We run wheel and soil trials for planetary rover teams, and we build our own field equipment. We need a four-wheeled rover prototype on wheeled legs, to study how wheels slip and sink in loose sand. The result is only useful if all four wheels stay loaded on rough ground and if we can record each wheel's rotation and each steering angle.

The rover has to drive in any direction without turning its body, and turn on the spot. It works outdoors on dry sand and among stones, and fine dust gets everywhere. Two people carry it from a van to the test bed and repair it there with hand tools. It carries our PC/104 computer (90 x 96 mm), a wireless link and a few instruments. An operator beside it must be able to stop all motion by hand, and releasing the stop must not restart it. If power fails on a slope, it must not run away.

| Need | Target or limit |
|---|---|
| Quantity | 2 a year |
| Mass without instruments | 25 kg at most |
| Instruments carried | 3 kg |
| Size, wheels straight ahead | 1000 x 850 x 650 mm at most (length, width, height) |
| Clear height under the body | 300 mm at least |
| Speed on flat ground | 0.15 m/s at least |
| Step climbed with instruments | 50 mm |
| Slope in loose sand | 20° |
| One wheel raised, all four still loaded | 200 mm |
| Worst wheel load | one wheel carries all the weight of its side |
| Supply | 24 V on board, 1 hour at 120 W |

**Design reasoning**

**What the ground does to it**

I start with weight. My first sum is four wheels at 1.4 kg, four legs at 1.4, two side frames at 4.1 and a body of 8.2: 27.6 kg. That is already over the 25 kg target, so I size everything for 30.6 kg with instruments. This gives 300 N in all, 75 N a wheel, and 150 N when one wheel carries its whole side. With a friction of 0.6, that wheel can also be pushed sideways with 90 N. Brakes and handles add 0.8 kg to that sum and 3% to these loads, which I count only where there is little to spare.

**Keeping four wheels loaded**

Four legs fixed to one frame would lift a wheel on the first stone. Springs keep contact, but their force changes with travel, and over 200 mm that would spoil a slip measurement. I put the two wheels of each side on one rigid rocker, pivoted at the body, and let a differential hold the body midway between the rockers.

The wheelbase is 704 mm, so a wheel raised 200 mm tilts its rocker by asin(200/704) = 16.5°. The differential splits that into about 8° on each side of the body. I allow ±25°.

A balance bar could link the rockers, but across the roof it would block the lids. Four bevel gears inside the body are sheltered from sand and leave the top free. Two are keyed to the half shafts, and two idle on a fixed pin.

One wheel carrying a side puts 150 N x 0.352 m = 53 N m on the pivot, or 63 when it is steered square and stands 68 mm farther out. I rate the joint at 60, and the stresses below have room for the rest. A full 90 N push along the rover, 443 mm below the pivot, would add 40 N m; the check returns to that. At the end of travel a rubber buffer 62 mm from the pivot takes 60/0.062 = 970 N. I size the gears for the same 60 N m. At their mean radius of 26 mm, shared by two pinions, that is 1.16 kN a mesh, or about 100 MPa at the root of a module 2.5 tooth with a 15 mm face. Hardened stock gears carry it.

Each half shaft runs in two 6004 bearings 116 mm apart. Under the outer one, the vertical and sideways wheel forces bend it with 66 N m. The 20 mm section with its 13 mm bore has 645 mm³, hence 102 MPa, or about 130 MPa with the torque added. Under the side gear's keyway the wall is only 1.5 mm thick, and the torque gives about 120 MPa of shear. I use 42CrMo4, which yields above 600 MPa when quenched and tempered.

**Wheels that keep sand out**

The wheel is a 180 mm drum, 100 mm wide over its discs, with 36 paddles 10 mm high. A motor on the leg would stick out into the stones, so it sits inside the wheel, in a fixed tube. Two thin 6808 bearings on this tube straddle the middle of the wheel, and the gearhead sees torque only. A felt ring behind a 1 mm labyrinth keeps out the sand.

The 20 W motor gives 22 mN m x 318 x 0.6 = 4.2 N m; I rate it at 4, with a 6 N m peak set by current limit. The slope needs 300 x sin 20° x 0.1 / 4 = 2.6 N m a wheel, which leaves 1.4 for the sand's drag. A 50 mm step needs 77 N x 0.087 m = 6.7 N m about its edge. The front wheel gives 6, and a push of 14 N from behind, 50 mm above the edge, gives the rest. There is little to spare.

At 6 N m the gearhead's 2 mm key presses on the drive hub with 1.5 kN over about 9 mm², or 160 MPa. So this hub is hardenable stainless steel, while the discs are aluminium.

**Steering**

The steering axis stands just inboard of the wheel, 68 mm from its middle. Dragging a loaded wheel round takes 0.6 x 75 x 0.068 = 3.1 N m, and 6.1 when it carries its side. A gearmotor standing on top of the shaft would occupy the place of the angle sensor. I lay it horizontally and finish with a 2:1 bevel pair, which leaves the shaft's top free for a potentiometer that reads the leg itself. The drive gives 14 mN m x 369 x 0.52 x 2 x 0.95 = 5.1 N m, with 9.2 at peak. At that peak the pinion's teeth see about 160 MPa, which suits hardened steel.

Two 6902 bearings 79 mm apart hold the shaft. Spot turning needs atan(352/230) = 57° and sideways driving 90°, so a pin in a curved slot stops the leg at ±95°. The gears are open and run on a dry film that holds no sand.

**Frames for two rovers a year**

Nothing here can pay for a tool of its own. Thin plates are laser-cut, and bored where a seat matters; covers, deck, channels and straps are also bent. Arms and rails are sawn from stock, blocks and the body's walls are milled, and shafts, bushes and brake caps are turned. Most of it is 6061-T6, with 5052-H32 for the floor, the ridge and all that is bent.

Each rocker is two rhombic plates with two channels between them, and a 40 x 40 x 1.6 tube in each channel. At the channel's last bolt the wheel bends the tube with 31 N m in the rocker's plane and 42 N m across it, for about 27 MPa. With the wheel steered square it is 79 N m in the plane alone, and no more stress. Turned sleeves on the bolts keep the thin walls from being crushed.

In the body, two inner walls and two side plates carry the pivot bearings, and two 3 mm webs join them, located by dowels. Those webs are weak across their thickness, so the deck is bolted to the side plates and screwed to the inner walls, and braces them fore and aft. The rover must not be driven without its deck.

**Power and cables**

Two 12 V, 5 Ah packs in series give 24 V and 120 Wh. Each corner has its own drive board. A latching stop button drops the relay that feeds these boards, and only a separate start button brings it back. With the supply gone, a relay on each board shorts both motors. This alone only slows the rover on a slope and doesn't hold it, so each wheel motor also has a spring-applied brake, which the same supply releases. The tube has only 6 mm left behind the encoder. The brake therefore stands out through the leg plate, under a cap that the tube's screws hold.

One loom serves each corner. It hangs in a free loop of 510 mm for a span of at most 417, with plugs on its branches. Gearmotors, gears, bearings, sensors, boards' components, batteries, switches and handles are bought.

**Assembly and repair**

The floor is fitted out first. Then come the cross frame with its gears, the deck and the covers with their foam strips. Each rocker slides onto its shaft and is held by one spring pin. The corners are built up separately and hang on two shoulder screws each. On the test bed, four rim screws and the drive hub's set screw release a wheel's outer disc.

**Check against the brief**

- Mass: missed, about 28.4 kg. The gear differential and eight gearmotors cost this weight. No cheap change saves 3.4 kg: will the buyer accept it, and what larger packs add?
- Instruments, 3 kg: met for strength. 30 N in the middle of a 119 mm span gives about 18 MPa in the deck. Room is short: beside the computer, radio and inclinometer, only two strips about 45 and 52 mm wide stay free, with no holes for instruments yet. The deck needs them, placed once the buyer names the instruments' sizes.
- Size: met, 904 x 734 x 571 mm over paddles, hub ends and hinges, within 1000 x 850 x 650.
- Clear height: met, 335 mm under the screw heads on level ground, for the 300 asked. Ahead of and behind the body, though, the cable loops hang to about 80 mm, and a stone can catch them. The wheel leads must climb the legs and then follow the arms, which leaves only short loops at the steering and at the body, with lengths to work out.
- Speed: met, 20 rpm on a 200 mm wheel is 0.21 m/s, above the 0.15 needed.
- Step of 50 mm: to be tested; the torque only just suffices, and the grip is unknown. A rear wheel has it harder: on the edge, with the rocker's tilt left aside, it carries 154 x 352/617 = 88 N and needs 7.6 N m, so the front one must pull with 32 N. At a friction of 0.6 the rear one slips unless a paddle hooks the edge. If it fails, the paddles or the gear ratio must change; the speed allows a ratio a third higher.
- Slope of 20°: to be tested; the rated torque covers the climb, but the sand's drag and slip are unknown.
- One wheel raised 200 mm: met, 8° used of 25°. The tilt moves the pivot, 343 mm above the axles, 97 mm towards the lower wheel, so the raised one keeps about a third of its side's load.
- One wheel carrying its side: met for the weight by the half shafts, gears and arms worked out above. With the full push along the rover as well, the pivot sees 103 N m and the gear teeth about 170 MPa; that case is beyond the rating and is to be tested, once the side gear's key, the hub pin and the pivot screws have been worked out for it. The steering shaft sees 150 N x 0.068 m + 90 N x 0.23 m = 31 N m on 331 mm³, or 93 MPa, where 303 yields at 190 or more. The 6 mm steering wall bends with up to 37 N m below the clevis, for about 125 MPa, half of what 6061-T6 bears. The tightest joint is under the shaft: two M5 screws in a block 16 mm wide take about 1.9 kN each, and must be of class A2-70, which yields at 6.4.
- Any direction and spot turns: met, ±95°.
- Supply: 24 V met. One hour at 120 W uses the packs' whole nominal charge, with no reserve. In one hour NiMH cells give about a tenth less, so this is missed: it needs packs of 5/0.9 = 5.6 Ah or more, to be tested. Sub-C cells end near 5 Ah, so these packs are larger as well as heavier, and need new straps.
- Power failure on a slope: to be tested. With shorted motors alone I expect a creep below 10 mm/s at 20°, not a standstill, so the brakes must hold it. A wheel that carries its side needs 154 N x sin 20° x 0.1 m / 318 = 17 mN m at its motor, and each brake holds 20 without current.
- Manual stop: met on level ground by the latching button and separate start. On a slope it relies on the same brakes, which the button also closes, so there it is to be tested.
- Recording: met by an encoder on each wheel motor and a potentiometer on each steering shaft.
- Sand and dust: to be tested. The covers end 10 mm and more above the body's rails, where the looms leave. Foam strips with slits for the looms close these gaps. Three ways in are still open: the half shafts are hollow from end to end and lead dust to the greased gears, so each needs a plug, and seals are needed in the 0.1 mm gap round each drive hub and in the gap of 0.5 mm or more under the lids' side edges.
- Carrying and repair: to be tested. If two people lifted it by the bare arms, a swinging rocker could trap their fingers against the body. So each arm has a handle on its outboard side, with 33 mm of room for the fingers.
- Two a year: met, with no dedicated tooling.

The model that follows doesn't yet have the new run of the wheel leads, the larger packs, the holes for instruments, or the plugs and seals against dust. I won't release it until the brakes have held it on the slope.

design.py (build123d, millimetres) builds the pieces and their assembly, and ends with product, the parts list, where each made piece names the folder of its shop programs. Its other words: bodies: what moves as one, the first standing still; joins: how the copies of a body hold; joints: a tree, each at 0 in the pose drawn; stops: copies that meet at the end of a range; couples: gears, screws, belts and cables; rolls: how it runs on the floor; cables: drawn only; order: each copy with the way it comes from, and how far; show: about six seconds of the product at work; along: threaded on before the wire is fixed; carries: the load of its use; yearly: how many are made in a year; spec: the ratings, loads, sizes and flows of such a product; drives: what moves each axis; tools: tool points with their payload. Part 1 of 4:

FILE: design.py
import functools
import math

from build123d import *


# ---- Skeleton
HALF_BASE, HALF_TRACK = 352, 230  # to the steering axes
PIVOT_Z, ARM_ANGLE = 443, 34
ROCKER_SWING, STEER_STOP = 25, 95
CORNERS = {"front right": (1, -1, -2), "front left": (1, 1, -14), "rear right": (-1, -1, -6), "rear left": (-1, 1, -15)}  # end, side, steering angle

# ---- Stock and standard sizes
PLATE_T, WEB_T, SHEET_T, SKIN_T = 4.76, 3.04, 1.52, 1.21
LEAD_IN, SLIP, RIM_SLIP = 0.5, 0.04, 0.25  # chamfer at every mouth; clearance that comes off a spigot, and off a wheel disc
RING_FIT, PIN_FIT = 0.01, 0.02  # a journal's slip (g6) or press (k5) in its bearing; a dowel's press in one piece, and its slip in the other
DOWEL_D, DOWEL_DEPTH, SHIM_T = 4, 8, 0.5
PITCH = {3: 0.5, 4: 0.7, 5: 0.8, 6: 1.0}
CLEAR = {3: 3.4, 4: 4.5, 5: 5.5, 6: 6.6}
SINK = 2.24  # ISO 10642 head, in diameters
WHEEL_BEARING, STEER_BEARING, PIVOT_BEARING = (40, 52, 7), (15, 28, 7), (20, 42, 12)  # 6808, 6902, 6004
WHEEL_SEAT, PIVOT_SEAT = (outside - 0.02 for _, outside, _ in (WHEEL_BEARING, PIVOT_BEARING))  # N7
STEER_SEAT = STEER_BEARING[1] + 0.02  # G7, so that the upper ring floats on its spring

# ---- Wheel; a station (_AT) is measured outward from the steering axis
DRUM_D, WHEEL_W, WHEEL_AT = 180, 100, 18
DRUM_BORE = 175.5
PADDLES, PADDLE_H, PADDLE_T = 36, 10, 2
PADDLE_ROOT = 5  # root radius
AXLE_Z = DRUM_D / 2 + PADDLE_H
DISC_D, RIM_T, DISC_WEB = 198, 4, 2
DRUM_W = WHEEL_W - 2 * RIM_T
SPIGOT_H, SPIGOT_BORE, RIM_SCREWS, RIM_SCREW_IN = 9, 165, 4, 5
CAP_D, CAP_H, CAP_EDGE, CAP_WALL = 112, 6, 5, 2  # raised centre of the outer disc
SEAT_BOSS_D, SEAT_LIP_D, SEAT_AT = 60, 49, (27, 100)
RECESS_D, RECESS_DEPTH, CUP_D, CUP_H = 96, 4, 101, 7  # labyrinth round the tube's flange
FELT_D, FELT_BORE, FELT_T, FELT_SINK = 70, 62, 3, 1.2  # soft felt, SAE F-13, which wipes the tube's flange with nearly a fifth of squeeze
HUB_AT, HUB_D, HUB_L, HUB_BORE_DEPTH, HUB_SCREW_AT = 114, 16, 23, 19, 129
HUB_FLANGE_D, HUB_FLANGE_T, HUB_FLATS, HUB_SLOT_L = 28, 5, 18, 42
TUBE_FLANGE_D, TUBE_FLANGE_T, TUBE_SPIGOT_D, TUBE_SPIGOT_H = 94, 8, 36, 4
TUBE_BORE, TUBE_SHOULDER_D, TUBE_END_T, TUBE_SCREW = 33, 44, 3, 29
CLIP_GROOVE_D, CLIP_GROOVE_W, CLIP_T, CLIP_BACK, CLIP_LUG, CLIP_HOLE = 37.5, 1.85, 1.75, 4.4, 6, 2.5  # DIN 471, shaft 40
CLIP_AT = 66  # between the bearings, where the drum leaves its lugs free
GEARHEAD_AT, GEARHEAD_D, GEARHEAD_L, GEARHEAD_PCD, GEARHEAD_PILOT = 110, 32, 43, 26, 16
MOTOR_D, MOTOR_L, ENCODER_L, BRAKE_L = 25, 43, 9, 30
BRAKE_CAP_D, BRAKE_CAP_L, BRAKE_CAP_T = 37, 30, 1.5  # stands on the leg plate's inboard face
WHEEL_LEAD_D, GROMMET_D = 4, 34
OUTPUT_D, OUTPUT_IN, OUTPUT_COLLAR_D, OUTPUT_SHOULDER, PILOT_H, SET_SCREW_L = 8, 10, 10, 4, 2, 4  # both gearheads
WHEEL_OUTPUT_L, STEER_OUTPUT_L = 21, 26
OUTPUT_KEY, OUTPUT_KEY_L, OUTPUT_KEY_AT, OUTPUT_KEY_TOP, KEYWAY_TOP = 2, 12, 4.5, 4.8, 5  # DIN 6885 A on their shafts

# ---- Leg
FLANGE_Z, STEER_DISC_D = 220, 110
LEG_TOP = FLANGE_Z - WEB_T
LEG_BLOCK = (90, 16, 37)
LEG_PLATE_W = 116
LEG_PLATE_AT = LEG_BLOCK[1] / 2
TUBE_AT = LEG_PLATE_AT + PLATE_T
LEG_SCREWS = [(x, -down) for x in (-32, 32) for down in (10, 27)]  # from the block's top
FLANGE_D, FLANGE_T, FLANGE_SCREW, FLANGE_GRIP, PILOT_D, PILOT_L, COUNTERBORE_D = 42, 5, 15, 27, 10, 6, 10
LEG_DOWEL_D, LEG_DOWEL_L, LEG_DOWEL_X, LEG_DOWEL_DEPTH = 3, 10, 8.5, 4  # clocks the leg on its shaft
STOP_R, STOP_PIN_D, STOP_PIN_L, STOP_SLOT_W = 25, 5, 20, 6

# ---- Steering unit; x runs from the steering axis away from the body
WALL_X, WALL_T, WALL_W, WALL_Z, WALL_TOP = -36, 6, 50, 226, 358
BLOCK_X, BLOCK_NOSE, BLOCK_T, BLOCK_CORNER, BLOCK_LIP_D, BLOCK_SCREW = WALL_X + WALL_T, 22, 16, 6, 25, 13
BLOCK_DOWEL, BLOCK_DOWEL_L = 20.5, 12
UPPER_Z, STEER_MOTOR_Z = 295, 270
UPPER_TOP = UPPER_Z + BLOCK_T
WAVE_WASHER = (27.8, 22.5, 1)  # outside, bore and fitted height, under the upper bearing
NUT_Z = UPPER_TOP + WAVE_WASHER[2]
STEER_HEAD_D, STEER_HEAD_L, STEER_CAN_D, STEER_CAN_L, STEER_END_L, STEER_PCD, STEER_PILOT = 36, 27, 28, 33, 5, 28, 18
STEER_MODULE, STEER_TEETH, PINION_TEETH, STEER_FACE = 1.5, 30, 15, 8
GEAR_FRONT, GEAR_BACK, GEAR_HUB_D = 9, 23, 26  # from the cone's apex
PINION_FRONT, PINION_BACK, PINION_HUB_D, PINION_SCREW = 16, -WALL_X - OUTPUT_SHOULDER, 16, 26.5  # it seats on the shaft's shoulder
SUPPORT_FOOT, SUPPORT_DROP, SUPPORT_REACH, SUPPORT_NOSE, SUPPORT_ROOT, SUPPORT_SCREW = (40, 10), 19, 20.5, 7, 4, 15  # carries the shaft's end beyond the pinion
SUPPORT_BUSH_D, SUPPORT_BUSH_L, SUPPORT_THREAD = 10, 5, 12
KEY, KEY_L, KEY_SEAT, KEY_Z = 5, 12, 3, 286  # DIN 6885 A
RING_SHOULDER_D, SLEEVE_D, SLINGER_D, SLINGER_T, SLINGER_Z = 19, 18, 38, 2, 243
NUT_THREAD, NUT_PITCH, THREAD_TOP, RELIEF_D, RELIEF_W = 12, 1, 319, 10.4, 2
STUB_D, STUB_FLAT, STUB_TOP = 6, 2.5, 324.5
COUPLING_D, COUPLING_L, COUPLING_Z, COUPLING_HUB, COUPLING_TENON = 16, 14, 319.5, 5, (3, 1.5)  # Oldham
TIE_W, TIE_T, TIE_HEAD, MOTOR_TIE_AT, MOTOR_TIE_ROOM = 3.6, 1, 5, 55, 3.5  # cable ties
BRACKET_Z, BRACKET_W, BRACKET_NOSE, BRACKET_CORNER, BRACKET_SCREW, BRACKET_SCREW_Z = 340, 38, 16, 5, 12, 351
POT_D, POT_H, POT_BUSH, POT_BUSH_L, POT_HOLE, POT_PEG, POT_PEG_D = 22, 16, 10, 7.5, 10.2, 8.5, 2.5
CLEVIS_Z, CLEVIS_WEB, CLEVIS_TOP_L, CLEVIS_FOOT_L, CLEVIS_KNEE = 296, 5, 30, 44, 26

# ---- Rocker; (s, n) runs from the pivot down the arm and square to it
APEX_H, APEX_CORNER = 106, 4
APEX_W = APEX_H / math.tan(math.radians(ARM_ANGLE))
CHANNEL_H, CHANNEL_WALL, CHANNEL_TOP = 56, 2.28, 89
ARM_W, ARM_WALL, ARM_START, CHANNEL_END, ARM_END = 40, 1.6, -18, 163, 314
ARM_SLOT = ARM_W + 0.2
CHANNEL_W = ARM_SLOT + 2 * CHANNEL_WALL
ARM_N = 65
ARM_HOLE_D, ARM_HOLES = 20, [196 + 30 * k for k in range(3)]
HANDLE_AT, HANDLE_PITCH, HANDLE_H, HANDLE_BAR, HANDLE_THREAD = 226, 100, 45, 12, 12
HANDLE_BOLTS = [(HANDLE_AT + way * HANDLE_PITCH / 2, ARM_N) for way in (-1, 1)]
ARM_BOLTS, SPACER_BOLTS, MOUTH_BOLT = [(-8, 77), (92, 77)], [(-7, 39), (98, 39)], (134, ARM_N)
CLEVIS_BOLTS = [(304, ARM_N - 11), (304, ARM_N + 11)]
SHOULDER_D, SHOULDER_THREAD_L, SHOULDER_HEAD = 8, 11, (13, 5.5)  # ISO 7379 screws in reamed holes set the steering axis upright
ARM_SLEEVE_L = (ARM_W + ARM_SLOT) / 2 - ARM_WALL  # from the channel's leg through the tube's outboard wall to its inboard wall
FOOT_BOLT, SPACER_D = -94, 10
INNER_FACE, OUTER_FACE = HALF_TRACK - CHANNEL_W / 2, HALF_TRACK + CHANNEL_W / 2
BOSS_D, BOSS_END, BOSS_EDGE, BOSS_PIN = 42, 276, 2.5, 266
PIVOT_NOSE_D, PIVOT_PILOT_D, PIVOT_FLANGE_D, PIVOT_FLANGE_T, PIVOT_WAIST_D, PIVOT_PCD, PIVOT_SCREWS = 26, 30, 55, 10, 32, 45, 6
BUFFER_R, BUFFER_D, BUFFER_BORE, BUFFER_L, BUFFER_PIN_D, BUFFER_PIN_L = 62, 20, 11.7, 18, 12, 32
STOP_BLOCK, STOP_BLOCK_AT, STOP_SEAT_PLAY, STOP_SCREW = (19, 26, 16), 5, 0.3, (17, 6.5)  # from the middle of the buffer that it meets

# ---- Cross frame and differential
BODY_HALF_W, FRAME_HALF, BULKHEAD_T, BULKHEAD_LIP_D = 186, 52, 15, 36
CARRIER_AT, CARRIER_H, WEB_HALF, WEB_SCREW = 52, 80, 184.5, 30
SIDE_AT = BODY_HALF_W - BULKHEAD_T
WEB_SCREWS = [(way * at, up * WEB_SCREW) for way in (-1, 1) for at in (CARRIER_AT + BULKHEAD_T / 2, SIDE_AT + 7) for up in (-1, 1)]
WEB_DOWEL, WEB_DOWEL_L = 12, 10
WEB_DOWELS = [(x, math.copysign(WEB_DOWEL, y)) for x, y in WEB_SCREWS]
HUB_PIN_L = 40
DIFF_KEY, DIFF_KEY_L, DIFF_KEY_SEAT, DIFF_KEY_AT = 6, 22, 3.5, 37  # DIN 6885 A
WEB_WINDOW, WEB_WINDOW_AT = (84, 46), 119
DIFF_MODULE, DIFF_TEETH, DIFF_FACE, DIFF_FRONT, DIFF_BACK, DIFF_HUB_D, DIFF_SCREW = 2.5, 25, 15, 23, 50, 36, 43
SHAFT_START, SHAFT_BORE, SHAFT_COLLAR_D, CROSS_PIN_D, COLLAR_L, NECK_RAMP = 24, 10, 24, 6, 4, 8
SHAFT_MOUTH_D, SHAFT_MOUTH_L = 13, 120
SPIDER_D, SPIDER_SPIGOT_D, SPIDER_SPIGOT_L, BUSH_FLANGE_D, BUSH_FLANGE_T = 12, 10, 2.8, 32, 1.9
SIDE_POCKETS = [(0, 70, 80, 68), (-29, -60, 28, 46), (29, -60, 28, 46)]  # x, y, width, height
CARRIER_WINDOWS = [(-35, 0, 20, 44), (35, 0, 20, 44)]
POCKET_DEPTH, POCKET_R, SHOULDER_DROP = 12, 7, 5
FOOT_SCREW, FOOT_SCREW_Y, TOP_SCREW = 35, 177, 25

# ---- Body
BODY_HALF_L, RAIL, RAIL_T, RAIL_Z = 205, 25, 3, 338
FLOOR_Z, FLOOR_HALF_W, CROSS_RAIL_HALF = RAIL_Z + RAIL_T, BODY_HALF_W - 0.5, BODY_HALF_W - 2
FLOOR_TOP = FLOOR_Z + SHEET_T
FRAME_BOLT_X, FRAME_BOLT_Y = 191, (-175, -55, 55, 175)
RIDGE_HALF, RIDGE_TOP, LID_SLOPE, LID_START, LID_END = 40, 565, 17, 2, 179
LID_T = 2  # plastic, as the radio's window
RIDGE_Z = RIDGE_TOP - WEB_T
COVER_X, COVER_Z, COVER_SCREW_X, COVER_SCREW_Z = 41, 378, 46.5, (354, 535)
SIDE_TAB_Z, SCREW_ACCESS_D, RAIL_GAP = 348, 7, 0.3  # the lower screws lie below the rocker, and are reached through the side rail
TAB_Y, TAB_W, TAB_Z, RAIL_SCREW_Z = 168, 16, 350, 357
HINGE_Y, HINGE_L, HINGE_R, LEAF_W, LEAF_T, RIVET_X, RIVET_Y, RIVET_HOLE = 122, 42, 3, 19, 1.5, 12, 12, 3.1
HINGE_Z = RIDGE_TOP + HINGE_R
LID_OPEN = 185
SEAL_X, SEAL_T = (32.5, 47), 3  # foam strip under the gap between ridge and lid
SEAL_LAP, SIDE_SEAL_Z = 8, 355  # foam strips above the rails: lap on a cover's end wall; lower edge at the sides, above the corner bolts
CATCH, CATCH_AT, STRIKER_T = (20, 10, 10), 155, 1  # magnetic catch
CLAMP_Y, LOOM_Z, LOOM_D, CLAMP_T = 112, 373, 5, 8
SOCKET_Y, SOCKET = 24, (10, 14, 26)
DECK, DECK_CORNER, DECK_Z = (130, 330), 8, PIVOT_Z + CARRIER_H / 2
DECK_FLANGE_W, DECK_FLANGE_H, DECK_BOLT_L = 80, 20, 20  # bolted to the side plates, the deck braces the inner walls fore and aft
DECK_PLAY = 0.3  # at each flange, for the bends' tolerance; the bolts draw it up
DECK_HALF = SIDE_AT - DECK_PLAY
DECK_BOLTS = [(way * TOP_SCREW, WEB_SCREW) for way in (-1, 1)]  # on a side plate, from the pivot
BATTERY, BATTERY_X = (46, 115, 43), 92
STRAP_W, STRAP_FOOT, STRAP_SCREW, STRAP_PLAY, STRAP_TAB, PAD_T, PAD_SQUEEZE = 30, 43, 36, 0.5, (16, 16), 4, 1.3
CLINCH_D, CLINCH_H, CLINCH_HOLE, CLINCH_SHANK = 7.9, 2, 5.4, 0.9  # self-clinching nut M4
BOARD, BOARD_T, BOARD_CORNER, BOARD_HOLES, BOARD_AT, STANDOFF_D, STANDOFF_L = (96, 72), 1.6, 2, (88, 64), (130, 112), 4.2, 8
LOOM_PLUG, POWER_PLUG, BUS_IN, BUS_OUT = (40, 0), (-39, 13), (-40, -14), (-40, -1.5)  # on the drive board
BUNDLE_X, BUNDLE_H = 35, 9  # the leads along the body are tied under the inner walls
INCH = 25.4
CPU, CPU_AT, CPU_STANDOFF_L, CPU_PINS_L = (3.775 * INCH, 3.55 * INCH), (0, 115), 18, 10.5  # PC/104
CPU_HOLES = [(x * INCH - CPU[0] / 2, CPU[1] / 2 - y * INCH) for x, y in ((0.2, 0.2), (0.2, 3.35), (3.575, 0.35), (3.575, 3.25))]
PANEL_Z, PANEL_HOLES = 465, [(-160, 22.5), (-100, 12.2), (-60, 12.2), (-20, 12.2)]  # rear wall: stop button (IEC 60947-5-1), start button, main switch, host socket
FLOOR_UNITS = {"Terminal strip": ((158, 0), (24, 110, 18)), "Relay": ((-158, -34), (28, 46, 30)), "Fuse holder": ((-158, 28), (18, 50, 22)), "Converter": ((0, 0), (50, 76, 20)),
               "Brake resistor": ((-130, -42), (18, 40, 14))}  # place, size
DECK_UNITS = {"Radio": ((12, -115), (100, 76, 26)), "Inclinometer": ((0, 0), (40, 50, 22))}
ANTENNA_D, ANTENNA_L, ANTENNA_AT = 9, 40, (42, 28)  # on the radio, under the front lid
UNIT_SCREW_IN, BOARD_HOLE_D = 5, 3.2

LOW, HIGH = (Align.CENTER, Align.CENTER, Align.MIN), (Align.CENTER, Align.CENTER, Align.MAX)


def polar(radius, angle):
    return radius * math.cos(math.radians(angle)), radius * math.sin(math.radians(angle))


def ring_of(radius, count, start=0):
    return [polar(radius, start + 360 * k / count) for k in range(count)]


def grid(length, width, at=(0, 0)):
    return [(at[0] + a * length / 2, at[1] + b * width / 2) for a in (-1, 1) for b in (-1, 1)]


def on_arm(s, n):
    """A place on the forward arm as (forward, up) from the pivot."""
    along, drop = polar(1, ARM_ANGLE)
    return s * along + n * drop, n * along - s * drop


def under_lid(x):
    """Height of a shut lid's underside."""
    run, drop = polar(1, LID_SLOPE)
    return HINGE_Z - (HINGE_R + LID_T) / run - (x - COVER_X) * drop / run


def unit_screws(at, size):
    return [(at[0], at[1] + way * (size[1] / 2 - UNIT_SCREW_IN)) for way in (-1, 1)]


def chamfered(points):
    """A half section (r, z); a third number breaks that corner."""
    out = []
    for k, (r, z, *edge) in enumerate(points):
        if not edge:
            out.append((r, z))
        for other in (points[k - 1], points[(k + 1) % len(points)]) if edge else ():
            share = edge[0] / math.dist((r, z), other[:2])
            out.append((r + (other[0] - r) * share, z + (other[1] - z) * share))
    return out


def half_section(points):
    with BuildSketch(Plane.XZ) as section:
        with BuildLine():
            Polyline(chamfered(points), close=True)
        make_face()
    return section.sketch


def bush_section(outside, bore, length, edge=0.3):
    return [(bore / 2, 0, edge), (outside / 2, 0, edge), (outside / 2, length, edge), (bore / 2, length, edge)]


def core_depth(d, depth):
    return depth + 3 * PITCH[d]


def tapped(d, depth):
    """A blind thread at the current locations, with its deeper core hole."""
    Hole(d / 2, depth)
    Hole((d - PITCH[d]) / 2, core_depth(d, depth))


def sunk(d, depth):
    CounterSinkHole(CLEAR[d] / 2, SINK * d / 2, depth, 90)


def seat(d, depth):
    """A bore with its lead-in."""
    CounterSinkHole(d / 2, d / 2 + LEAD_IN, depth, 90)


def facing(point, way):
    return Plane(point, z_dir=way).location


def curved_slot(radius, width, middle, half_angle):
    with BuildSketch() as slot:
        with BuildLine():
            path = CenterArc((0, 0), radius, middle - half_angle, 2 * half_angle)
        SlotArc(path, width)
    return slot.sketch


# ---- Wheel
RIM_ANGLES = [360 * k / RIM_SCREWS for k in range(RIM_SCREWS)]
SPIGOT_R = (DRUM_BORE - RIM_SLIP) / 2
DRUM_SECTION = [(DRUM_BORE / 2, 0, LEAD_IN), (AXLE_Z, 0), (AXLE_Z, DRUM_W), (DRUM_BORE / 2, DRUM_W, LEAD_IN)]


def tread():
    """The drum's outline: a valley on the x axis, and a paddle on each side of it."""
    with BuildSketch() as outline:
        Circle(DRUM_D / 2)
        with PolarLocations(AXLE_Z, PADDLES, 180 / PADDLES):
            Rectangle(3 * PADDLE_H, PADDLE_T)
        fillet([v for v in outline.vertices() if math.hypot(v.X, v.Y) < DRUM_D / 2 + 1], PADDLE_ROOT)
    return outline.sketch


def make_wheel_drum():
    with BuildPart() as drum:
        revolve(half_section(DRUM_SECTION), Axis.Z)
        extrude(tread(), DRUM_W, mode=Mode.INTERSECT)
        with Locations([facing((*polar(DRUM_D / 2, a), z), (*polar(1, a), 0)) for a in RIM_ANGLES for z in (RIM_SCREW_IN, DRUM_W - RIM_SCREW_IN)]):
            sunk(3, RIM_T)
    return drum.part


INNER_SEAT = SEAT_AT[0] - WHEEL_AT
INNER_TOP = INNER_SEAT + WHEEL_BEARING[2]
INNER_SECTION = [
    (SEAT_LIP_D / 2, RECESS_DEPTH + FELT_SINK), (FELT_D / 2, RECESS_DEPTH + FELT_SINK), (FELT_D / 2, RECESS_DEPTH), (RECESS_D / 2, RECESS_DEPTH), (RECESS_D / 2, 0, LEAD_IN),
    (DISC_D / 2, 0, LEAD_IN), (DISC_D / 2, RIM_T), (SPIGOT_R, RIM_T), (SPIGOT_R, RIM_T + SPIGOT_H, LEAD_IN), (SEAT_BOSS_D / 2, RIM_T + SPIGOT_H),
    (SEAT_BOSS_D / 2, INNER_TOP), (WHEEL_SEAT / 2, INNER_TOP, LEAD_IN), (WHEEL_SEAT / 2, INNER_SEAT), (SEAT_LIP_D / 2, INNER_SEAT)]
INNER_HOLLOWS = [(SPIGOT_BORE, SEAT_BOSS_D, CUP_H), (SPIGOT_BORE, CUP_D, DISC_WEB)]  # outside, inside, floor


def make_inner_disc():
    with BuildPart() as disc:
        revolve(half_section(INNER_SECTION), Axis.Z)
        for outside, inside, floor in INNER_HOLLOWS:
            with BuildSketch(Plane.XY.offset(floor)):
                Circle(outside / 2)
                Circle(inside / 2, mode=Mode.SUBTRACT)
            extrude(amount=INNER_TOP, mode=Mode.SUBTRACT)
        with Locations([facing((*polar(SPIGOT_R, a), RIM_T + RIM_SCREW_IN), (*polar(1, a), 0)) for a in RIM_ANGLES]):
            Hole(3 / 2, SPIGOT_H)
    return disc.part


OUTER_FACE_Z = WHEEL_AT + WHEEL_W - SEAT_AT[1]
OUTER_RIM, OUTER_TOP, HUB_FLOOR = OUTER_FACE_Z - RIM_T, OUTER_FACE_Z + CAP_H, HUB_AT - SEAT_AT[1]
HUB_R = (HUB_D - 0.2) / 2
OUTER_SECTION = [
    (HUB_D / 2, HUB_FLOOR), (SEAT_LIP_D / 2, HUB_FLOOR), (SEAT_LIP_D / 2, WHEEL_BEARING[2]), (WHEEL_SEAT / 2, WHEEL_BEARING[2]), (WHEEL_SEAT / 2, 0, LEAD_IN),
    (SEAT_BOSS_D / 2, 0), (SEAT_BOSS_D / 2, OUTER_RIM - SPIGOT_H), (SPIGOT_R, OUTER_RIM - SPIGOT_H, LEAD_IN), (SPIGOT_R, OUTER_RIM), (DISC_D / 2, OUTER_RIM),
    (DISC_D / 2, OUTER_FACE_Z, LEAD_IN), (CAP_D / 2, OUTER_FACE_Z), (CAP_D / 2, OUTER_TOP), (HUB_D / 2, OUTER_TOP)]
OUTER_HOLLOWS = [(SPIGOT_BORE, SEAT_BOSS_D, OUTER_FACE_Z - DISC_WEB), (CAP_D - 2 * CAP_EDGE, SEAT_BOSS_D, OUTER_TOP - CAP_WALL)]
HUB_SLOT_W, HUB_SLOT_DEPTH = HUB_FLATS + 0.1, HUB_FLANGE_T + 0.3


def make_outer_disc():
    with BuildPart() as disc:
        revolve(half_section(OUTER_SECTION), Axis.Z)
        fillet(disc.faces().sort_by(Axis.Z)[-1].outer_wire().edges(), CAP_EDGE)
        for outside, inside, floor in OUTER_HOLLOWS:
            with BuildSketch():
                Circle(outside / 2)
                Circle(inside / 2, mode=Mode.SUBTRACT)
            extrude(amount=floor, mode=Mode.SUBTRACT)
        with BuildSketch(Plane.XY.offset(HUB_FLOOR)):
            SlotOverall(HUB_SLOT_L, HUB_SLOT_W)
        extrude(amount=HUB_SLOT_DEPTH, mode=Mode.SUBTRACT)
        with Locations([facing((*polar(SPIGOT_R, a), OUTER_RIM - RIM_SCREW_IN), (*polar(1, a), 0)) for a in RIM_ANGLES]):
            Hole(3 / 2, SPIGOT_H)
    return disc.part


HUB_KEYWAY_L = HUB_SCREW_AT - HUB_AT  # the keyway runs out into the set screw's hole, which frees the chips
HUB_SECTION = [(0, HUB_BORE_DEPTH), (OUTPUT_D / 2, HUB_BORE_DEPTH), (OUTPUT_D / 2, 0, LEAD_IN), (HUB_FLANGE_D / 2, 0), (HUB_FLANGE_D / 2, HUB_FLANGE_T, LEAD_IN),
               (HUB_R, HUB_FLANGE_T), (HUB_R, HUB_L, 1), (0, HUB_L)]


def make_drive_hub():
    with BuildPart() as hub:
        revolve(half_section(HUB_SECTION), Axis.Z)
        Box(2 * HUB_FLANGE_D, HUB_FLATS, HUB_L, align=LOW, mode=Mode.INTERSECT)
        Box(KEYWAY_TOP, OUTPUT_KEY, HUB_KEYWAY_L, align=(Align.MIN, Align.CENTER, Align.MIN), mode=Mode.SUBTRACT)
        with Locations(facing((HUB_D / 2, 0, HUB_KEYWAY_L), (1, 0, 0))):
            Hole(4 / 2, HUB_D / 2)
    return hub.part


TUBE_R, TUBE_FLOOR, TUBE_SHOULDER = (WHEEL_BEARING[0] - RING_FIT) / 2, GEARHEAD_AT - TUBE_AT, SEAT_AT[0] - TUBE_AT
TUBE_END, TUBE_GROOVE = TUBE_FLOOR + TUBE_END_T, CLIP_AT + CLIP_T - CLIP_GROOVE_W - TUBE_AT
TUBE_SECTION = [
    (GEARHEAD_PILOT / 2, TUBE_FLOOR), (TUBE_BORE / 2, TUBE_FLOOR), (TUBE_BORE / 2, -TUBE_SPIGOT_H), ((TUBE_SPIGOT_D - SLIP) / 2, -TUBE_SPIGOT_H, LEAD_IN), ((TUBE_SPIGOT_D - SLIP) / 2, 0),
    (TUBE_FLANGE_D / 2, 0, LEAD_IN), (TUBE_FLANGE_D / 2, TUBE_FLANGE_T, LEAD_IN), (TUBE_SHOULDER_D / 2, TUBE_FLANGE_T), (TUBE_SHOULDER_D / 2, TUBE_SHOULDER),
    (TUBE_R, TUBE_SHOULDER), (TUBE_R, TUBE_END, LEAD_IN), (GEARHEAD_PILOT / 2, TUBE_END)]
TUBE_SCREWS, GEARHEAD_SCREWS = grid(2 * TUBE_SCREW, 2 * TUBE_SCREW), ring_of(GEARHEAD_PCD / 2, 4, 45)


def make_motor_tube():
    with BuildPart() as tube:
        revolve(half_section(TUBE_SECTION), Axis.Z)
        with BuildSketch(Plane.XY.offset(TUBE_GROOVE)):
            Circle(TUBE_SHOULDER_D / 2)
            Circle(CLIP_GROOVE_D / 2, mode=Mode.SUBTRACT)
        extrude(amount=CLIP_GROOVE_W, mode=Mode.SUBTRACT)
        with Locations(TUBE_SCREWS):
            Hole(5 / 2, TUBE_FLANGE_T)
        with Locations([(*at, TUBE_END) for at in GEARHEAD_SCREWS]):
            sunk(3, TUBE_END_T)
    return tube.part


def plain_bush(section):
    with BuildPart() as bush:
        revolve(half_section(section), Axis.Z)
    return bush.part


BEARING_SPACER_SECTION = bush_section(TUBE_SHOULDER_D, WHEEL_BEARING[0] + 0.3, CLIP_AT - SEAT_AT[0] - WHEEL_BEARING[2])


def make_bearing_spacer():
    return plain_bush(BEARING_SPACER_SECTION)


def make_felt_ring():
    with BuildPart() as felt:
        with BuildSketch():
            Circle(FELT_D / 2 - LEAD_IN)
            Circle(FELT_BORE / 2, mode=Mode.SUBTRACT)
        extrude(amount=FELT_T)
    return felt.part


# ---- Leg
LEG_RISE = LEG_TOP - AXLE_Z
LEG_PLATE_SCREWS = [(x, LEG_RISE + down) for x, down in LEG_SCREWS]
FLANGE_SCREWS = [(-FLANGE_SCREW, 0), (FLANGE_SCREW, 0)]
FLANGE_DOWELS = [(-LEG_DOWEL_X, 0), (LEG_DOWEL_X, 0)]  # one for a left leg, one for a right leg
LEG_THREAD, PILOT_DEPTH = 9, 4


def make_leg_plate():
    with BuildPart() as plate:
        with BuildSketch():
            Circle(LEG_PLATE_W / 2)
            Rectangle(LEG_PLATE_W, LEG_RISE - LEG_BLOCK[2], align=LOW[1:])
            Rectangle(LEG_BLOCK[0], LEG_RISE, align=LOW[1:])
        extrude(amount=PLATE_T)
        with Locations(TUBE_SCREWS):
            Hole(CLEAR[5] / 2)
        with Locations((0, 0, PLATE_T)):
            seat(TUBE_SPIGOT_D, PLATE_T)
            with Locations(LEG_PLATE_SCREWS):
                sunk(5, PLATE_T)
    return plate.part


BRAKE_CAP_SECTION = [
    (TUBE_BORE / 2, 0), (TUBE_FLANGE_D / 2, 0), (TUBE_FLANGE_D / 2, BRAKE_CAP_T, LEAD_IN), (BRAKE_CAP_D / 2, BRAKE_CAP_T),
    (BRAKE_CAP_D / 2, BRAKE_CAP_L, LEAD_IN), (TUBE_BORE / 2, BRAKE_CAP_L)]


def make_brake_cap():
    """Its flange lies under the tube screws, and a grommet closes its end."""
    with BuildPart() as cap:
        revolve(half_section(BRAKE_CAP_SECTION), Axis.Z)
        with Locations(TUBE_SCREWS):
            Hole(CLEAR[5] / 2)
    return cap.part


def make_leg_block():
    with BuildPart() as block:
        Box(*LEG_BLOCK, align=HIGH)
        seat(PILOT_D, PILOT_DEPTH)
        with Locations((LEG_DOWEL_X, 0)):
            Hole((LEG_DOWEL_D - PIN_FIT) / 2, LEG_DOWEL_DEPTH + 1)
        with Locations([facing((*at, -LEG_BLOCK[2]), (0, 0, -1)) for at in FLANGE_SCREWS]):
            CounterBoreHole(CLEAR[5] / 2, COUNTERBORE_D / 2, LEG_BLOCK[2] - FLANGE_GRIP)
        with Locations([facing((x, -LEG_PLATE_AT, z), (0, -1, 0)) for x, z in LEG_SCREWS]):
            tapped(5, LEG_THREAD)
    return block.part


def make_steering_disc():
    short = math.degrees((STOP_SLOT_W - STOP_PIN_D) / 2 / STOP_R)
    with BuildPart() as disc:
        with BuildSketch():
            Circle(STEER_DISC_D / 2)
            Circle(PILOT_D / 2 + 0.1, mode=Mode.SUBTRACT)
            SlotCenterToCenter(2 * FLANGE_SCREW, CLEAR[5], mode=Mode.SUBTRACT)
            add(curved_slot(STOP_R, STOP_SLOT_W, 180, STEER_STOP - short), mode=Mode.SUBTRACT)
        extrude(amount=WEB_T)
    return disc.part


JOURNAL_R, JOURNAL_TOP = (STEER_BEARING[0] - RING_FIT) / 2, NUT_Z - LEAD_IN - FLANGE_Z
STEER_SHAFT_SECTION = [
    (0, -PILOT_L), ((PILOT_D - SLIP) / 2, -PILOT_L, LEAD_IN), ((PILOT_D - SLIP) / 2, 0), (FLANGE_D / 2, 0), (FLANGE_D / 2, FLANGE_T, LEAD_IN), (RING_SHOULDER_D / 2, FLANGE_T),
    (RING_SHOULDER_D / 2, WALL_Z - FLANGE_Z), (JOURNAL_R, WALL_Z - FLANGE_Z), (JOURNAL_R, JOURNAL_TOP, LEAD_IN), (NUT_THREAD / 2, JOURNAL_TOP),
    (NUT_THREAD / 2, THREAD_TOP - FLANGE_Z, 0.8), ((STUB_D - SLIP) / 2, THREAD_TOP - FLANGE_Z), ((STUB_D - SLIP) / 2, STUB_TOP - FLANGE_Z, LEAD_IN), (0, STUB_TOP - FLANGE_Z)]


def make_steering_shaft():
    with BuildPart() as shaft:
        revolve(half_section(STEER_SHAFT_SECTION), Axis.Z)
        with BuildSketch(Plane.XY.offset(JOURNAL_TOP)):
            Circle(NUT_THREAD)
            Circle(RELIEF_D / 2, mode=Mode.SUBTRACT)
        extrude(amount=RELIEF_W, mode=Mode.SUBTRACT)
        with BuildSketch(Plane.YZ.offset(STEER_BEARING[0] / 2 - KEY_SEAT)):
            with Locations((0, KEY_Z - FLANGE_Z)):
                SlotOverall(KEY_L, KEY, 90)
        extrude(amount=KEY, mode=Mode.SUBTRACT)
        with Locations((STUB_FLAT, 0, COUPLING_Z + LEAD_IN - FLANGE_Z)):
            Box(STUB_D, STUB_D, COUPLING_L, align=(Align.MIN, Align.CENTER, Align.MIN), mode=Mode.SUBTRACT)
        with Locations(FLANGE_SCREWS):
            Hole(5 / 2, FLANGE_T)
        with Locations(FLANGE_DOWELS):
            Hole((LEG_DOWEL_D + PIN_FIT) / 2, LEG_DOWEL_DEPTH)
    return shaft.part


# ---- Steering unit
SLEEVE_Z, COLLAR_Z = WALL_Z + STEER_BEARING[2], STEER_MOTOR_Z + GEAR_BACK
SLEEVE_BORE, SLEEVE_L = STEER_BEARING[0] + 0.1, STEER_MOTOR_Z + GEAR_FRONT - SLEEVE_Z
SLEEVE_SECTION = [
    (SLEEVE_BORE / 2, 0, 0.3), (RING_SHOULDER_D / 2, 0, 0.3), (RING_SHOULDER_D / 2, SLINGER_Z - SLEEVE_Z), (SLINGER_D / 2, SLINGER_Z - SLEEVE_Z), (SLINGER_D / 2, SLINGER_Z + SLINGER_T - SLEEVE_Z),
    (SLEEVE_D / 2, SLINGER_Z + SLINGER_T - SLEEVE_Z), (SLEEVE_D / 2, SLEEVE_L, 0.3), (SLEEVE_BORE / 2, SLEEVE_L, 0.3)]
COLLAR_SECTION = bush_section(RING_SHOULDER_D, SLEEVE_BORE, NUT_Z - STEER_BEARING[2] - COLLAR_Z)


def make_gear_sleeve():
    return plain_bush(SLEEVE_SECTION)


def make_gear_collar():
    return plain_bush(COLLAR_SECTION)


# The wall lies on its back, with the motor's axis as its origin and y up.
LOWER_SCREWS, UPPER_SCREWS = ([(way * BLOCK_SCREW, z + BLOCK_T / 2 - STEER_MOTOR_Z) for way in (-1, 1)] for z in (WALL_Z, UPPER_Z))
WALL_DOWELS = [(math.copysign(BLOCK_DOWEL, x), y) for x, y in LOWER_SCREWS + UPPER_SCREWS]
BRACKET_SCREWS = [(way * BRACKET_SCREW, BRACKET_SCREW_Z - STEER_MOTOR_Z) for way in (-1, 1)]
SUPPORT_SCREWS = [(way * SUPPORT_SCREW, -SUPPORT_DROP) for way in (-1, 1)]
STEER_MOTOR_SCREWS, BLOCK_THREAD = ring_of(STEER_PCD / 2, 4, 45), 12
WALL_HOLES = [(5, LOWER_SCREWS + UPPER_SCREWS), (4, BRACKET_SCREWS + SUPPORT_SCREWS), (3, STEER_MOTOR_SCREWS)]


def make_steering_wall():
    with BuildPart() as wall:
        with BuildSketch():
            with Locations((0, WALL_Z - STEER_MOTOR_Z)):
                Rectangle(WALL_W, WALL_TOP - WALL_Z, align=LOW[1:])
        extrude(amount=WALL_T)
        with Locations(facing((0, 0, 0), (0, 0, -1))):
            seat(STEER_PILOT, WALL_T)
        for d, places in WALL_HOLES:
            with Locations(places):
                Hole(CLEAR[d] / 2)
        with Locations(WALL_DOWELS):
            Hole((DOWEL_D + PIN_FIT) / 2)
    return wall.part


def make_pinion_support():
    """Its foot stands on the wall, below the pinion; its bush finds the shaft before the screws are tightened."""
    foot_top = SUPPORT_FOOT[1] / 2 - SUPPORT_DROP
    with BuildPart() as support:
        with BuildSketch() as outline:
            with Locations((0, -SUPPORT_DROP)):
                Rectangle(*SUPPORT_FOOT)
            Rectangle(2 * SUPPORT_NOSE, SUPPORT_DROP, align=HIGH[1:])
            Circle(SUPPORT_NOSE)
            fillet([outline.vertices().sort_by_distance((way * SUPPORT_NOSE, foot_top))[0] for way in (-1, 1)], SUPPORT_ROOT)
        extrude(amount=SUPPORT_REACH)
        with Locations((0, foot_top)):
            Box(SUPPORT_FOOT[0], 2 * SUPPORT_DROP, SUPPORT_REACH - SUPPORT_BUSH_L, align=(Align.CENTER, Align.MIN, Align.MIN), mode=Mode.SUBTRACT)
        with Locations((0, 0, SUPPORT_REACH)):
            seat(SUPPORT_BUSH_D - PIN_FIT, SUPPORT_BUSH_L)
        with Locations([facing((*at, 0), (0, 0, -1)) for at in SUPPORT_SCREWS]):
            tapped(4, SUPPORT_THREAD)
    return support.part


def make_bearing_block():
    with BuildPart() as block:
        with BuildSketch() as outline:
            with Locations((BLOCK_X, 0)):
                Rectangle(BLOCK_NOSE - BLOCK_X, WALL_W, align=(Align.MIN, Align.CENTER))
            fillet(outline.vertices().group_by(Axis.X)[-1], BLOCK_CORNER)
        extrude(amount=-BLOCK_T)
        seat(STEER_SEAT, STEER_BEARING[2])
        Hole(BLOCK_LIP_D / 2)
        with Locations((-STOP_R, 0)):
            seat(STOP_PIN_D - PIN_FIT, BLOCK_T)
        with Locations([facing((BLOCK_X, way * BLOCK_SCREW, -BLOCK_T / 2), (-1, 0, 0)) for way in (-1, 1)]):
            tapped(5, BLOCK_THREAD)
        with Locations([facing((BLOCK_X, way * BLOCK_DOWEL, -BLOCK_T / 2), (-1, 0, 0)) for way in (-1, 1)]):
            Hole((DOWEL_D - PIN_FIT) / 2, DOWEL_DEPTH)
    return block.part


def make_sensor_bracket():
    height = WALL_TOP - BRACKET_Z
    with BuildPart() as bracket:
        with BuildSketch(Plane.XZ) as section:
            Polygon((BLOCK_X, 0), (BRACKET_NOSE, 0), (BRACKET_NOSE, SHEET_T), (BLOCK_X + SHEET_T, SHEET_T), (BLOCK_X + SHEET_T, height), (BLOCK_X, height), align=None)
            fillet(section.vertices().sort_by_distance((BLOCK_X + SHEET_T, SHEET_T))[0], SHEET_T)
            fillet(section.vertices().sort_by_distance((BLOCK_X, 0))[0], 2 * SHEET_T)
        extrude(amount=BRACKET_W / 2, both=True)
        fillet(bracket.edges().filter_by(Axis.Z).group_by(Axis.X)[-1], BRACKET_CORNER)
        Hole(POT_HOLE / 2)
        with Locations((POT_PEG, 0)):
            Hole(POT_PEG_D / 2 + 0.1)
        with Locations([facing((BLOCK_X, y, BRACKET_SCREW_Z - BRACKET_Z), (-1, 0, 0)) for y, _ in BRACKET_SCREWS]):
            Hole(CLEAR[4] / 2, SHEET_T)
    return bracket.part


# The clevis has its origin at the foot of the face that bears on the wall.
CLEVIS_H = WALL_TOP - CLEVIS_Z
CLEVIS_OUTLINE = [(0, 0), (0, CLEVIS_H), (-CLEVIS_TOP_L, CLEVIS_H), (-CLEVIS_FOOT_L, CLEVIS_KNEE), (-CLEVIS_FOOT_L, 0)]
CLEVIS_HOLES = [(x - HALF_BASE - WALL_X, z + PIVOT_Z - CLEVIS_Z) for x, z in (on_arm(*bolt) for bolt in CLEVIS_BOLTS)]
CLEVIS_SCREWS = [(d, y, z + STEER_MOTOR_Z - CLEVIS_Z) for d, places in ((5, UPPER_SCREWS), (4, BRACKET_SCREWS)) for y, z in places]


def make_clevis():
    with BuildPart() as clevis:
        with BuildSketch(Plane.XZ):
            Polygon(*CLEVIS_OUTLINE, align=None)
            with Locations(CLEVIS_HOLES):
                Circle(SHOULDER_D / 2, mode=Mode.SUBTRACT)
        extrude(amount=WALL_W / 2, both=True)
        with Locations((-CLEVIS_WEB, 0)):
            Box(CLEVIS_FOOT_L, ARM_SLOT, CLEVIS_H, align=(Align.MAX, Align.CENTER, Align.MIN), mode=Mode.SUBTRACT)
        for d, y, z in CLEVIS_SCREWS:
            with Locations(facing((0, y, z), (1, 0, 0))):
                Hole(CLEAR[d] / 2, CLEVIS_WEB)
    return clevis.part


# ---- Rocker
SLEEVED_BOLTS = [MOUTH_BOLT, *ARM_BOLTS, *HANDLE_BOLTS]
# The holes for each kind of bolt are symmetric, so that one arm serves all corners.
ARM_SCREWS, ARM_SHOULDERS = (sorted({(s, way * (n - ARM_N)) for s, n in bolts for way in (-1, 1)}) for bolts in (SLEEVED_BOLTS, CLEVIS_BOLTS))
SLEEVE_HOLE = SPACER_D + 0.1
CHANNEL_SCREWS = [(s, n - CHANNEL_TOP) for s, n in (*ARM_BOLTS, *SPACER_BOLTS, MOUTH_BOLT)]
SPACER_PLACES = [(way * x, y) for way in (1, -1) for x, y in (on_arm(*bolt) for bolt in SPACER_BOLTS)]
APEX_BOLTS = [(way * x, y) for way in (1, -1) for x, y in (on_arm(*bolt) for bolt in ARM_BOLTS)] + SPACER_PLACES + [(0, FOOT_BOLT)]
PIVOT_PLACES = ring_of(PIVOT_PCD / 2, PIVOT_SCREWS)
ARM_SLEEVE_SECTION, CHANNEL_SPACER_SECTION, PLATE_SPACER_SECTION = (bush_section(SPACER_D, CLEAR[5], length) for length in (ARM_SLEEVE_L, ARM_SLOT, CHANNEL_W))
STOP_SCREWS = [(STOP_SCREW[0], way * STOP_SCREW[1]) for way in (-1, 1)]
STOP_PLACES = [Rot(Z=way * ROCKER_SWING) * Pos(0, -BUFFER_R) * Rot(Z=90 - 90 * way) for way in (1, -1)]
STOP_BOLTS = [tuple((place * Pos(*at)).position)[:2] for place in STOP_PLACES for at in STOP_SCREWS]


def make_arm():
    with BuildPart() as arm:
        with BuildSketch(Plane.YZ.offset(ARM_START)):
            Rectangle(ARM_W, ARM_W)
            Rectangle(ARM_W - 2 * ARM_WALL, ARM_W - 2 * ARM_WALL, mode=Mode.SUBTRACT)
        extrude(amount=ARM_END - ARM_START)
        with BuildSketch(Plane.XZ):
            with Locations([(s, 0) for s in ARM_HOLES]):
                Circle(ARM_HOLE_D / 2)
            with Locations(ARM_SCREWS):
                Circle(SLEEVE_HOLE / 2)
        extrude(amount=ARM_W, mode=Mode.SUBTRACT)
        with BuildSketch(Plane.XZ):
            with Locations(ARM_SCREWS):
                Circle(CLEAR[5] / 2)
            with Locations(ARM_SHOULDERS):
                Circle(SHOULDER_D / 2)
        extrude(amount=ARM_W, both=True, mode=Mode.SUBTRACT)
    return arm.part


def make_arm_sleeve():
    return plain_bush(ARM_SLEEVE_SECTION)


def make_arm_channel():
    with BuildPart() as channel:
        with BuildSketch(Plane.YZ.offset(ARM_START)):
            RectangleRounded(CHANNEL_W, 2 * CHANNEL_H, 2 * CHANNEL_WALL, align=HIGH[1:])
            with Locations((0, -CHANNEL_WALL)):
                RectangleRounded(ARM_SLOT, 2 * CHANNEL_H, CHANNEL_WALL, align=HIGH[1:], mode=Mode.SUBTRACT)
            Rectangle(2 * CHANNEL_W, 2 * CHANNEL_H, mode=Mode.INTERSECT)
        extrude(amount=CHANNEL_END - ARM_START)
        with BuildSketch(Plane.XZ):
            with Locations(CHANNEL_SCREWS):
                Circle(CLEAR[5] / 2)
        extrude(amount=CHANNEL_W, both=True, mode=Mode.SUBTRACT)
    return channel.part


def apex_outline():
    with BuildSketch() as outline:
        Polygon((APEX_W, 0), (0, APEX_H), (-APEX_W, 0), (0, -APEX_H), align=None)
        fillet(outline.vertices(), APEX_CORNER)
        with Locations(APEX_BOLTS):
            Circle(CLEAR[5] / 2, mode=Mode.SUBTRACT)
    return outline.sketch


def make_outer_apex_plate():
    with BuildPart() as plate:
        extrude(apex_outline(), WEB_T)
        with Locations(facing((0, 0, 0), (0, 0, -1))):
            seat(BOSS_D, WEB_T)
    return plate.part


def make_inner_apex_plate():
    with BuildPart() as plate:
        extrude(apex_outline(), WEB_T)
        with Locations(STOP_BOLTS):
            Hole(CLEAR[6] / 2)
        with Locations(PIVOT_PLACES):
            Hole(CLEAR[5] / 2)
        with Locations((0, 0, WEB_T)):
            seat(PIVOT_PILOT_D, WEB_T)
    return plate.part


def make_stop_block():
    """Its hollow takes the rubber buffer over nearly its whole length."""
    with BuildPart() as block:
        with BuildSketch():
            with Locations((STOP_BLOCK_AT, 0)):
                Rectangle(*STOP_BLOCK[:2], align=(Align.MIN, Align.CENTER))
            with Locations((-STOP_SEAT_PLAY, 0)):
                Circle(BUFFER_D / 2 + STOP_SEAT_PLAY, mode=Mode.SUBTRACT)
        extrude(amount=-STOP_BLOCK[2])
        with Locations(STOP_SCREWS):
            Hole(6 / 2)
    return block.part


def make_channel_spacer():
    return plain_bush(CHANNEL_SPACER_SECTION)


def make_plate_spacer():
    return plain_bush(PLATE_SPACER_SECTION)


# The hub has its origin on the face that bears on the inner plate. Its nose stands off the bearing, so that it can find the pin's hole.
HUB_NOSE, HUB_END, WAIST_END = SIDE_AT + PIVOT_BEARING[2] + LEAD_IN - INNER_FACE, BOSS_END - INNER_FACE, CHANNEL_W - 4
PIVOT_HUB_SECTION = [
    (PIVOT_BEARING[0] / 2, HUB_NOSE, LEAD_IN), (PIVOT_NOSE_D / 2, HUB_NOSE, LEAD_IN), (PIVOT_NOSE_D / 2, -WEB_T - 1), ((PIVOT_PILOT_D - SLIP) / 2, -WEB_T - 1, LEAD_IN), ((PIVOT_PILOT_D - SLIP) / 2, 0),
    (PIVOT_FLANGE_D / 2, 0), (PIVOT_FLANGE_D / 2, PIVOT_FLANGE_T), ((BOSS_D - SLIP) / 2, PIVOT_FLANGE_T), ((BOSS_D - SLIP) / 2, HUB_END, BOSS_EDGE), (PIVOT_BEARING[0] / 2, HUB_END, LEAD_IN)]


def make_pivot_hub():
    with BuildPart() as hub:
        revolve(half_section(PIVOT_HUB_SECTION), Axis.Z)
        with BuildSketch(Plane.XY.offset(PIVOT_FLANGE_T)):
            Circle(BOSS_D)
            Circle(PIVOT_WAIST_D / 2, mode=Mode.SUBTRACT)
        extrude(amount=WAIST_END - PIVOT_FLANGE_T, mode=Mode.SUBTRACT)
        with Locations(PIVOT_PLACES):
            Hole(5 / 2, PIVOT_FLANGE_T)
        with Locations(facing((0, 0, BOSS_PIN - INNER_FACE), (0, 1, 0))):
            Hole(CROSS_PIN_D / 2)
    return hub.part


# ---- Cross frame and differential; the half shaft's origin is the differential's centre
CARRIER_FACE = CARRIER_AT + BULKHEAD_T
SHAFT_R, SLIDE_R = (PIVOT_BEARING[0] + RING_FIT) / 2, (PIVOT_BEARING[0] - SLIP / 2) / 2
INNER_JOURNAL, OUTER_JOURNAL = CARRIER_FACE - PIVOT_BEARING[2], SIDE_AT + PIVOT_BEARING[2]
SHAFT_NECK = [(SHAFT_COLLAR_D / 2, CARRIER_FACE + COLLAR_L), (SHAFT_R, CARRIER_FACE + COLLAR_L + NECK_RAMP), (SHAFT_R, SIDE_AT - COLLAR_L - NECK_RAMP), (SHAFT_COLLAR_D / 2, SIDE_AT - COLLAR_L)]
HALF_SHAFT_SECTION = [
    (SHAFT_BORE / 2, SHAFT_START), (SLIDE_R, SHAFT_START, LEAD_IN), (SLIDE_R, INNER_JOURNAL - 1), (SHAFT_R, INNER_JOURNAL), (SHAFT_R, CARRIER_FACE), (SHAFT_COLLAR_D / 2, CARRIER_FACE), *SHAFT_NECK,
    (SHAFT_COLLAR_D / 2, SIDE_AT), (SHAFT_R, SIDE_AT), (SHAFT_R, OUTER_JOURNAL), (SLIDE_R, OUTER_JOURNAL + 1), (SLIDE_R, BOSS_END, LEAD_IN),
    (SHAFT_MOUTH_D / 2, BOSS_END), (SHAFT_MOUTH_D / 2, BOSS_END - SHAFT_MOUTH_L), (SHAFT_BORE / 2, BOSS_END - SHAFT_MOUTH_L)]
# The shim behind each side gear is chosen to set the backlash. The six places of the rocker's flange and the gear's
# 25 teeth make a vernier, by which the body is set level in steps of 2.4 degrees, wherever the gear's keyway lies.
DIFF_SPACER_SECTION = bush_section(PIVOT_NOSE_D, PIVOT_BEARING[0] + 0.1, INNER_JOURNAL - DIFF_BACK - SHIM_T)
DIFF_KEY_FLOOR = PIVOT_BEARING[0] / 2 - DIFF_KEY_SEAT


def make_half_shaft():
    with BuildPart() as shaft:
        revolve(half_section(HALF_SHAFT_SECTION), Axis.Z)
        with BuildSketch(Plane.ZX.offset(DIFF_KEY_FLOOR)):
            with Locations((DIFF_KEY_AT, 0)):
                SlotOverall(DIFF_KEY_L, DIFF_KEY)
        extrude(amount=DIFF_KEY, mode=Mode.SUBTRACT)
        with Locations(facing((0, 0, BOSS_PIN), (0, 1, 0))):
            Hole(CROSS_PIN_D / 2, SHAFT_COLLAR_D)
    return shaft.part


def make_side_gear_spacer():
    return plain_bush(DIFF_SPACER_SECTION)


SIDE_FOOT, SIDE_TOP = FLOOR_TOP - PIVOT_Z, RIDGE_Z - PIVOT_Z
SIDE_OUTLINE = [(-FRAME_HALF, SIDE_FOOT), (FRAME_HALF, SIDE_FOOT), (FRAME_HALF, SIDE_TOP - SHOULDER_DROP), (RIDGE_HALF, SIDE_TOP), (-RIDGE_HALF, SIDE_TOP), (-FRAME_HALF, SIDE_TOP - SHOULDER_DROP)]
COVER_SCREWS = [(way * COVER_SCREW_X, z - PIVOT_Z) for way in (-1, 1) for z in COVER_SCREW_Z]
REBATE_X, WEB_SCREW_IN = COVER_X - LEAD_IN, WEB_SCREWS[-1][0] - SIDE_AT

EDGE_THREAD = {3: 7, 4: 9, 5: 11}
FOOT_THREAD = 13


def edge_threads(half, up, z):
    """Where the cross webs' screws or dowels enter a bulkhead: place and outward direction."""
    return [((way * half, y, z), (way, 0, 0)) for way in (-1, 1) for y in (-up, up)]


SIDE_THREADS = [
    (5, EDGE_THREAD[5], edge_threads(FRAME_HALF, WEB_SCREW, WEB_SCREW_IN)),
    (5, FOOT_THREAD, [((way * FOOT_SCREW, SIDE_FOOT, FOOT_SCREW_Y - SIDE_AT), (0, -1, 0)) for way in (-1, 1)]),
    (4, EDGE_THREAD[4], [((way * TOP_SCREW, SIDE_TOP, BULKHEAD_T / 2), (0, 1, 0)) for way in (-1, 1)])]
CARRIER_THREADS = [
    (5, EDGE_THREAD[5], edge_threads(FRAME_HALF, WEB_SCREW, BULKHEAD_T / 2)),
    (4, EDGE_THREAD[4] + 1, [((way * TOP_SCREW, CARRIER_H / 2, BULKHEAD_T / 2), (0, 1, 0)) for way in (-1, 1)])]


def make_side_plate():
    with BuildPart() as plate:
        with BuildSketch():
            Polygon(*SIDE_OUTLINE, align=None)
        extrude(amount=BULKHEAD_T)
        with BuildSketch():
            for x, y, width, height in SIDE_POCKETS:
                with Locations((x, y)):
                    RectangleRounded(width, height, POCKET_R)
        extrude(amount=POCKET_DEPTH, mode=Mode.SUBTRACT)
        with Locations([(way * (REBATE_X + FRAME_HALF / 2), 0, BULKHEAD_T) for way in (-1, 1)]):
            Box(FRAME_HALF, 3 * SIDE_TOP, SKIN_T, align=HIGH, mode=Mode.SUBTRACT)
        with Locations(facing((0, 0, 0), (0, 0, -1))):
            seat(PIVOT_SEAT, PIVOT_BEARING[2])
        Hole(BULKHEAD_LIP_D / 2)
        with Locations(DECK_BOLTS):
            Hole(CLEAR[4] / 2)
        with Locations((0, -BUFFER_R, BULKHEAD_T)):
            seat(BUFFER_PIN_D - PIN_FIT, BULKHEAD_T)
        with Locations([(*at, BULKHEAD_T - SKIN_T) for at in COVER_SCREWS]):
            tapped(3, EDGE_THREAD[3])
        with Locations([facing(*place) for place in edge_threads(FRAME_HALF, WEB_DOWEL, WEB_SCREW_IN)]):
            Hole((DOWEL_D - PIN_FIT) / 2, DOWEL_DEPTH)
        for d, depth, places in SIDE_THREADS:
            with Locations([facing(*place) for place in places]):
                tapped(d, depth)
    return plate.part


def make_inner_wall():
    with BuildPart() as wall:
        with BuildSketch():
            Rectangle(2 * FRAME_HALF, CARRIER_H)
            for x, y, width, height in CARRIER_WINDOWS:
                with Locations((x, y)):
                    RectangleRounded(width, height, POCKET_R, mode=Mode.SUBTRACT)
        extrude(amount=BULKHEAD_T)
        with Locations((0, 0, BULKHEAD_T)):
            seat(PIVOT_SEAT, PIVOT_BEARING[2])
        Hole(BULKHEAD_LIP_D / 2)
        with Locations([facing(*place) for place in edge_threads(FRAME_HALF, WEB_DOWEL, BULKHEAD_T / 2)]):
            Hole((DOWEL_D - PIN_FIT) / 2, DOWEL_DEPTH)
        for d, depth, places in CARRIER_THREADS:
            with Locations([facing(*place) for place in places]):
                tapped(d, depth)
    return wall.part


def make_cross_web():
    with BuildPart() as web:
        with BuildSketch():
            RectangleRounded(2 * WEB_HALF, CARRIER_H, 2)
            with Locations((-WEB_WINDOW_AT, 0), (WEB_WINDOW_AT, 0)):
                RectangleRounded(*WEB_WINDOW, 2 * POCKET_R, mode=Mode.SUBTRACT)
            with Locations(WEB_SCREWS):
                Circle(CLEAR[5] / 2, mode=Mode.SUBTRACT)
            with Locations(WEB_DOWELS):
                Circle((DOWEL_D + PIN_FIT) / 2, mode=Mode.SUBTRACT)
        extrude(amount=WEB_T)
        with Locations(facing((0, 0, 0), (0, 0, -1))):
            seat(SPIDER_SPIGOT_D, WEB_T)
    return web.part


SPIDER_END, SPIDER_THREAD, SPIDER_R, SPIDER_SPIGOT_R = FRAME_HALF + SPIDER_SPIGOT_L, 10, (SPIDER_D - 0.05) / 2, (SPIDER_SPIGOT_D - SLIP) / 2
SPIDER_SECTION = [(0, -SPIDER_END), (SPIDER_SPIGOT_R, -SPIDER_END, 0.3), (SPIDER_SPIGOT_R, -FRAME_HALF), (SPIDER_R, -FRAME_HALF),
                  (SPIDER_R, FRAME_HALF), (SPIDER_SPIGOT_R, FRAME_HALF), (SPIDER_SPIGOT_R, SPIDER_END, 0.3), (0, SPIDER_END)]
BUSH_R, BUSH_L = (PIVOT_BEARING[0] - SLIP) / 2, DIFF_BACK - SHAFT_START
BUSH_SECTION = [(SPIDER_D / 2, -BUSH_L, LEAD_IN), (BUSH_R, -BUSH_L, LEAD_IN), (BUSH_R, 0), (BUSH_FLANGE_D / 2, 0), (BUSH_FLANGE_D / 2, BUSH_FLANGE_T), (SPIDER_D / 2, BUSH_FLANGE_T, LEAD_IN)]


def make_pinion_pin():
    with BuildPart() as pin:
        revolve(half_section(SPIDER_SECTION), Axis.Z)
        with Locations([facing((0, 0, way * SPIDER_END), (0, 0, way)) for way in (-1, 1)]):
            tapped(6, SPIDER_THREAD)
    return pin.part


def make_pinion_bush():
    return plain_bush(BUSH_SECTION)
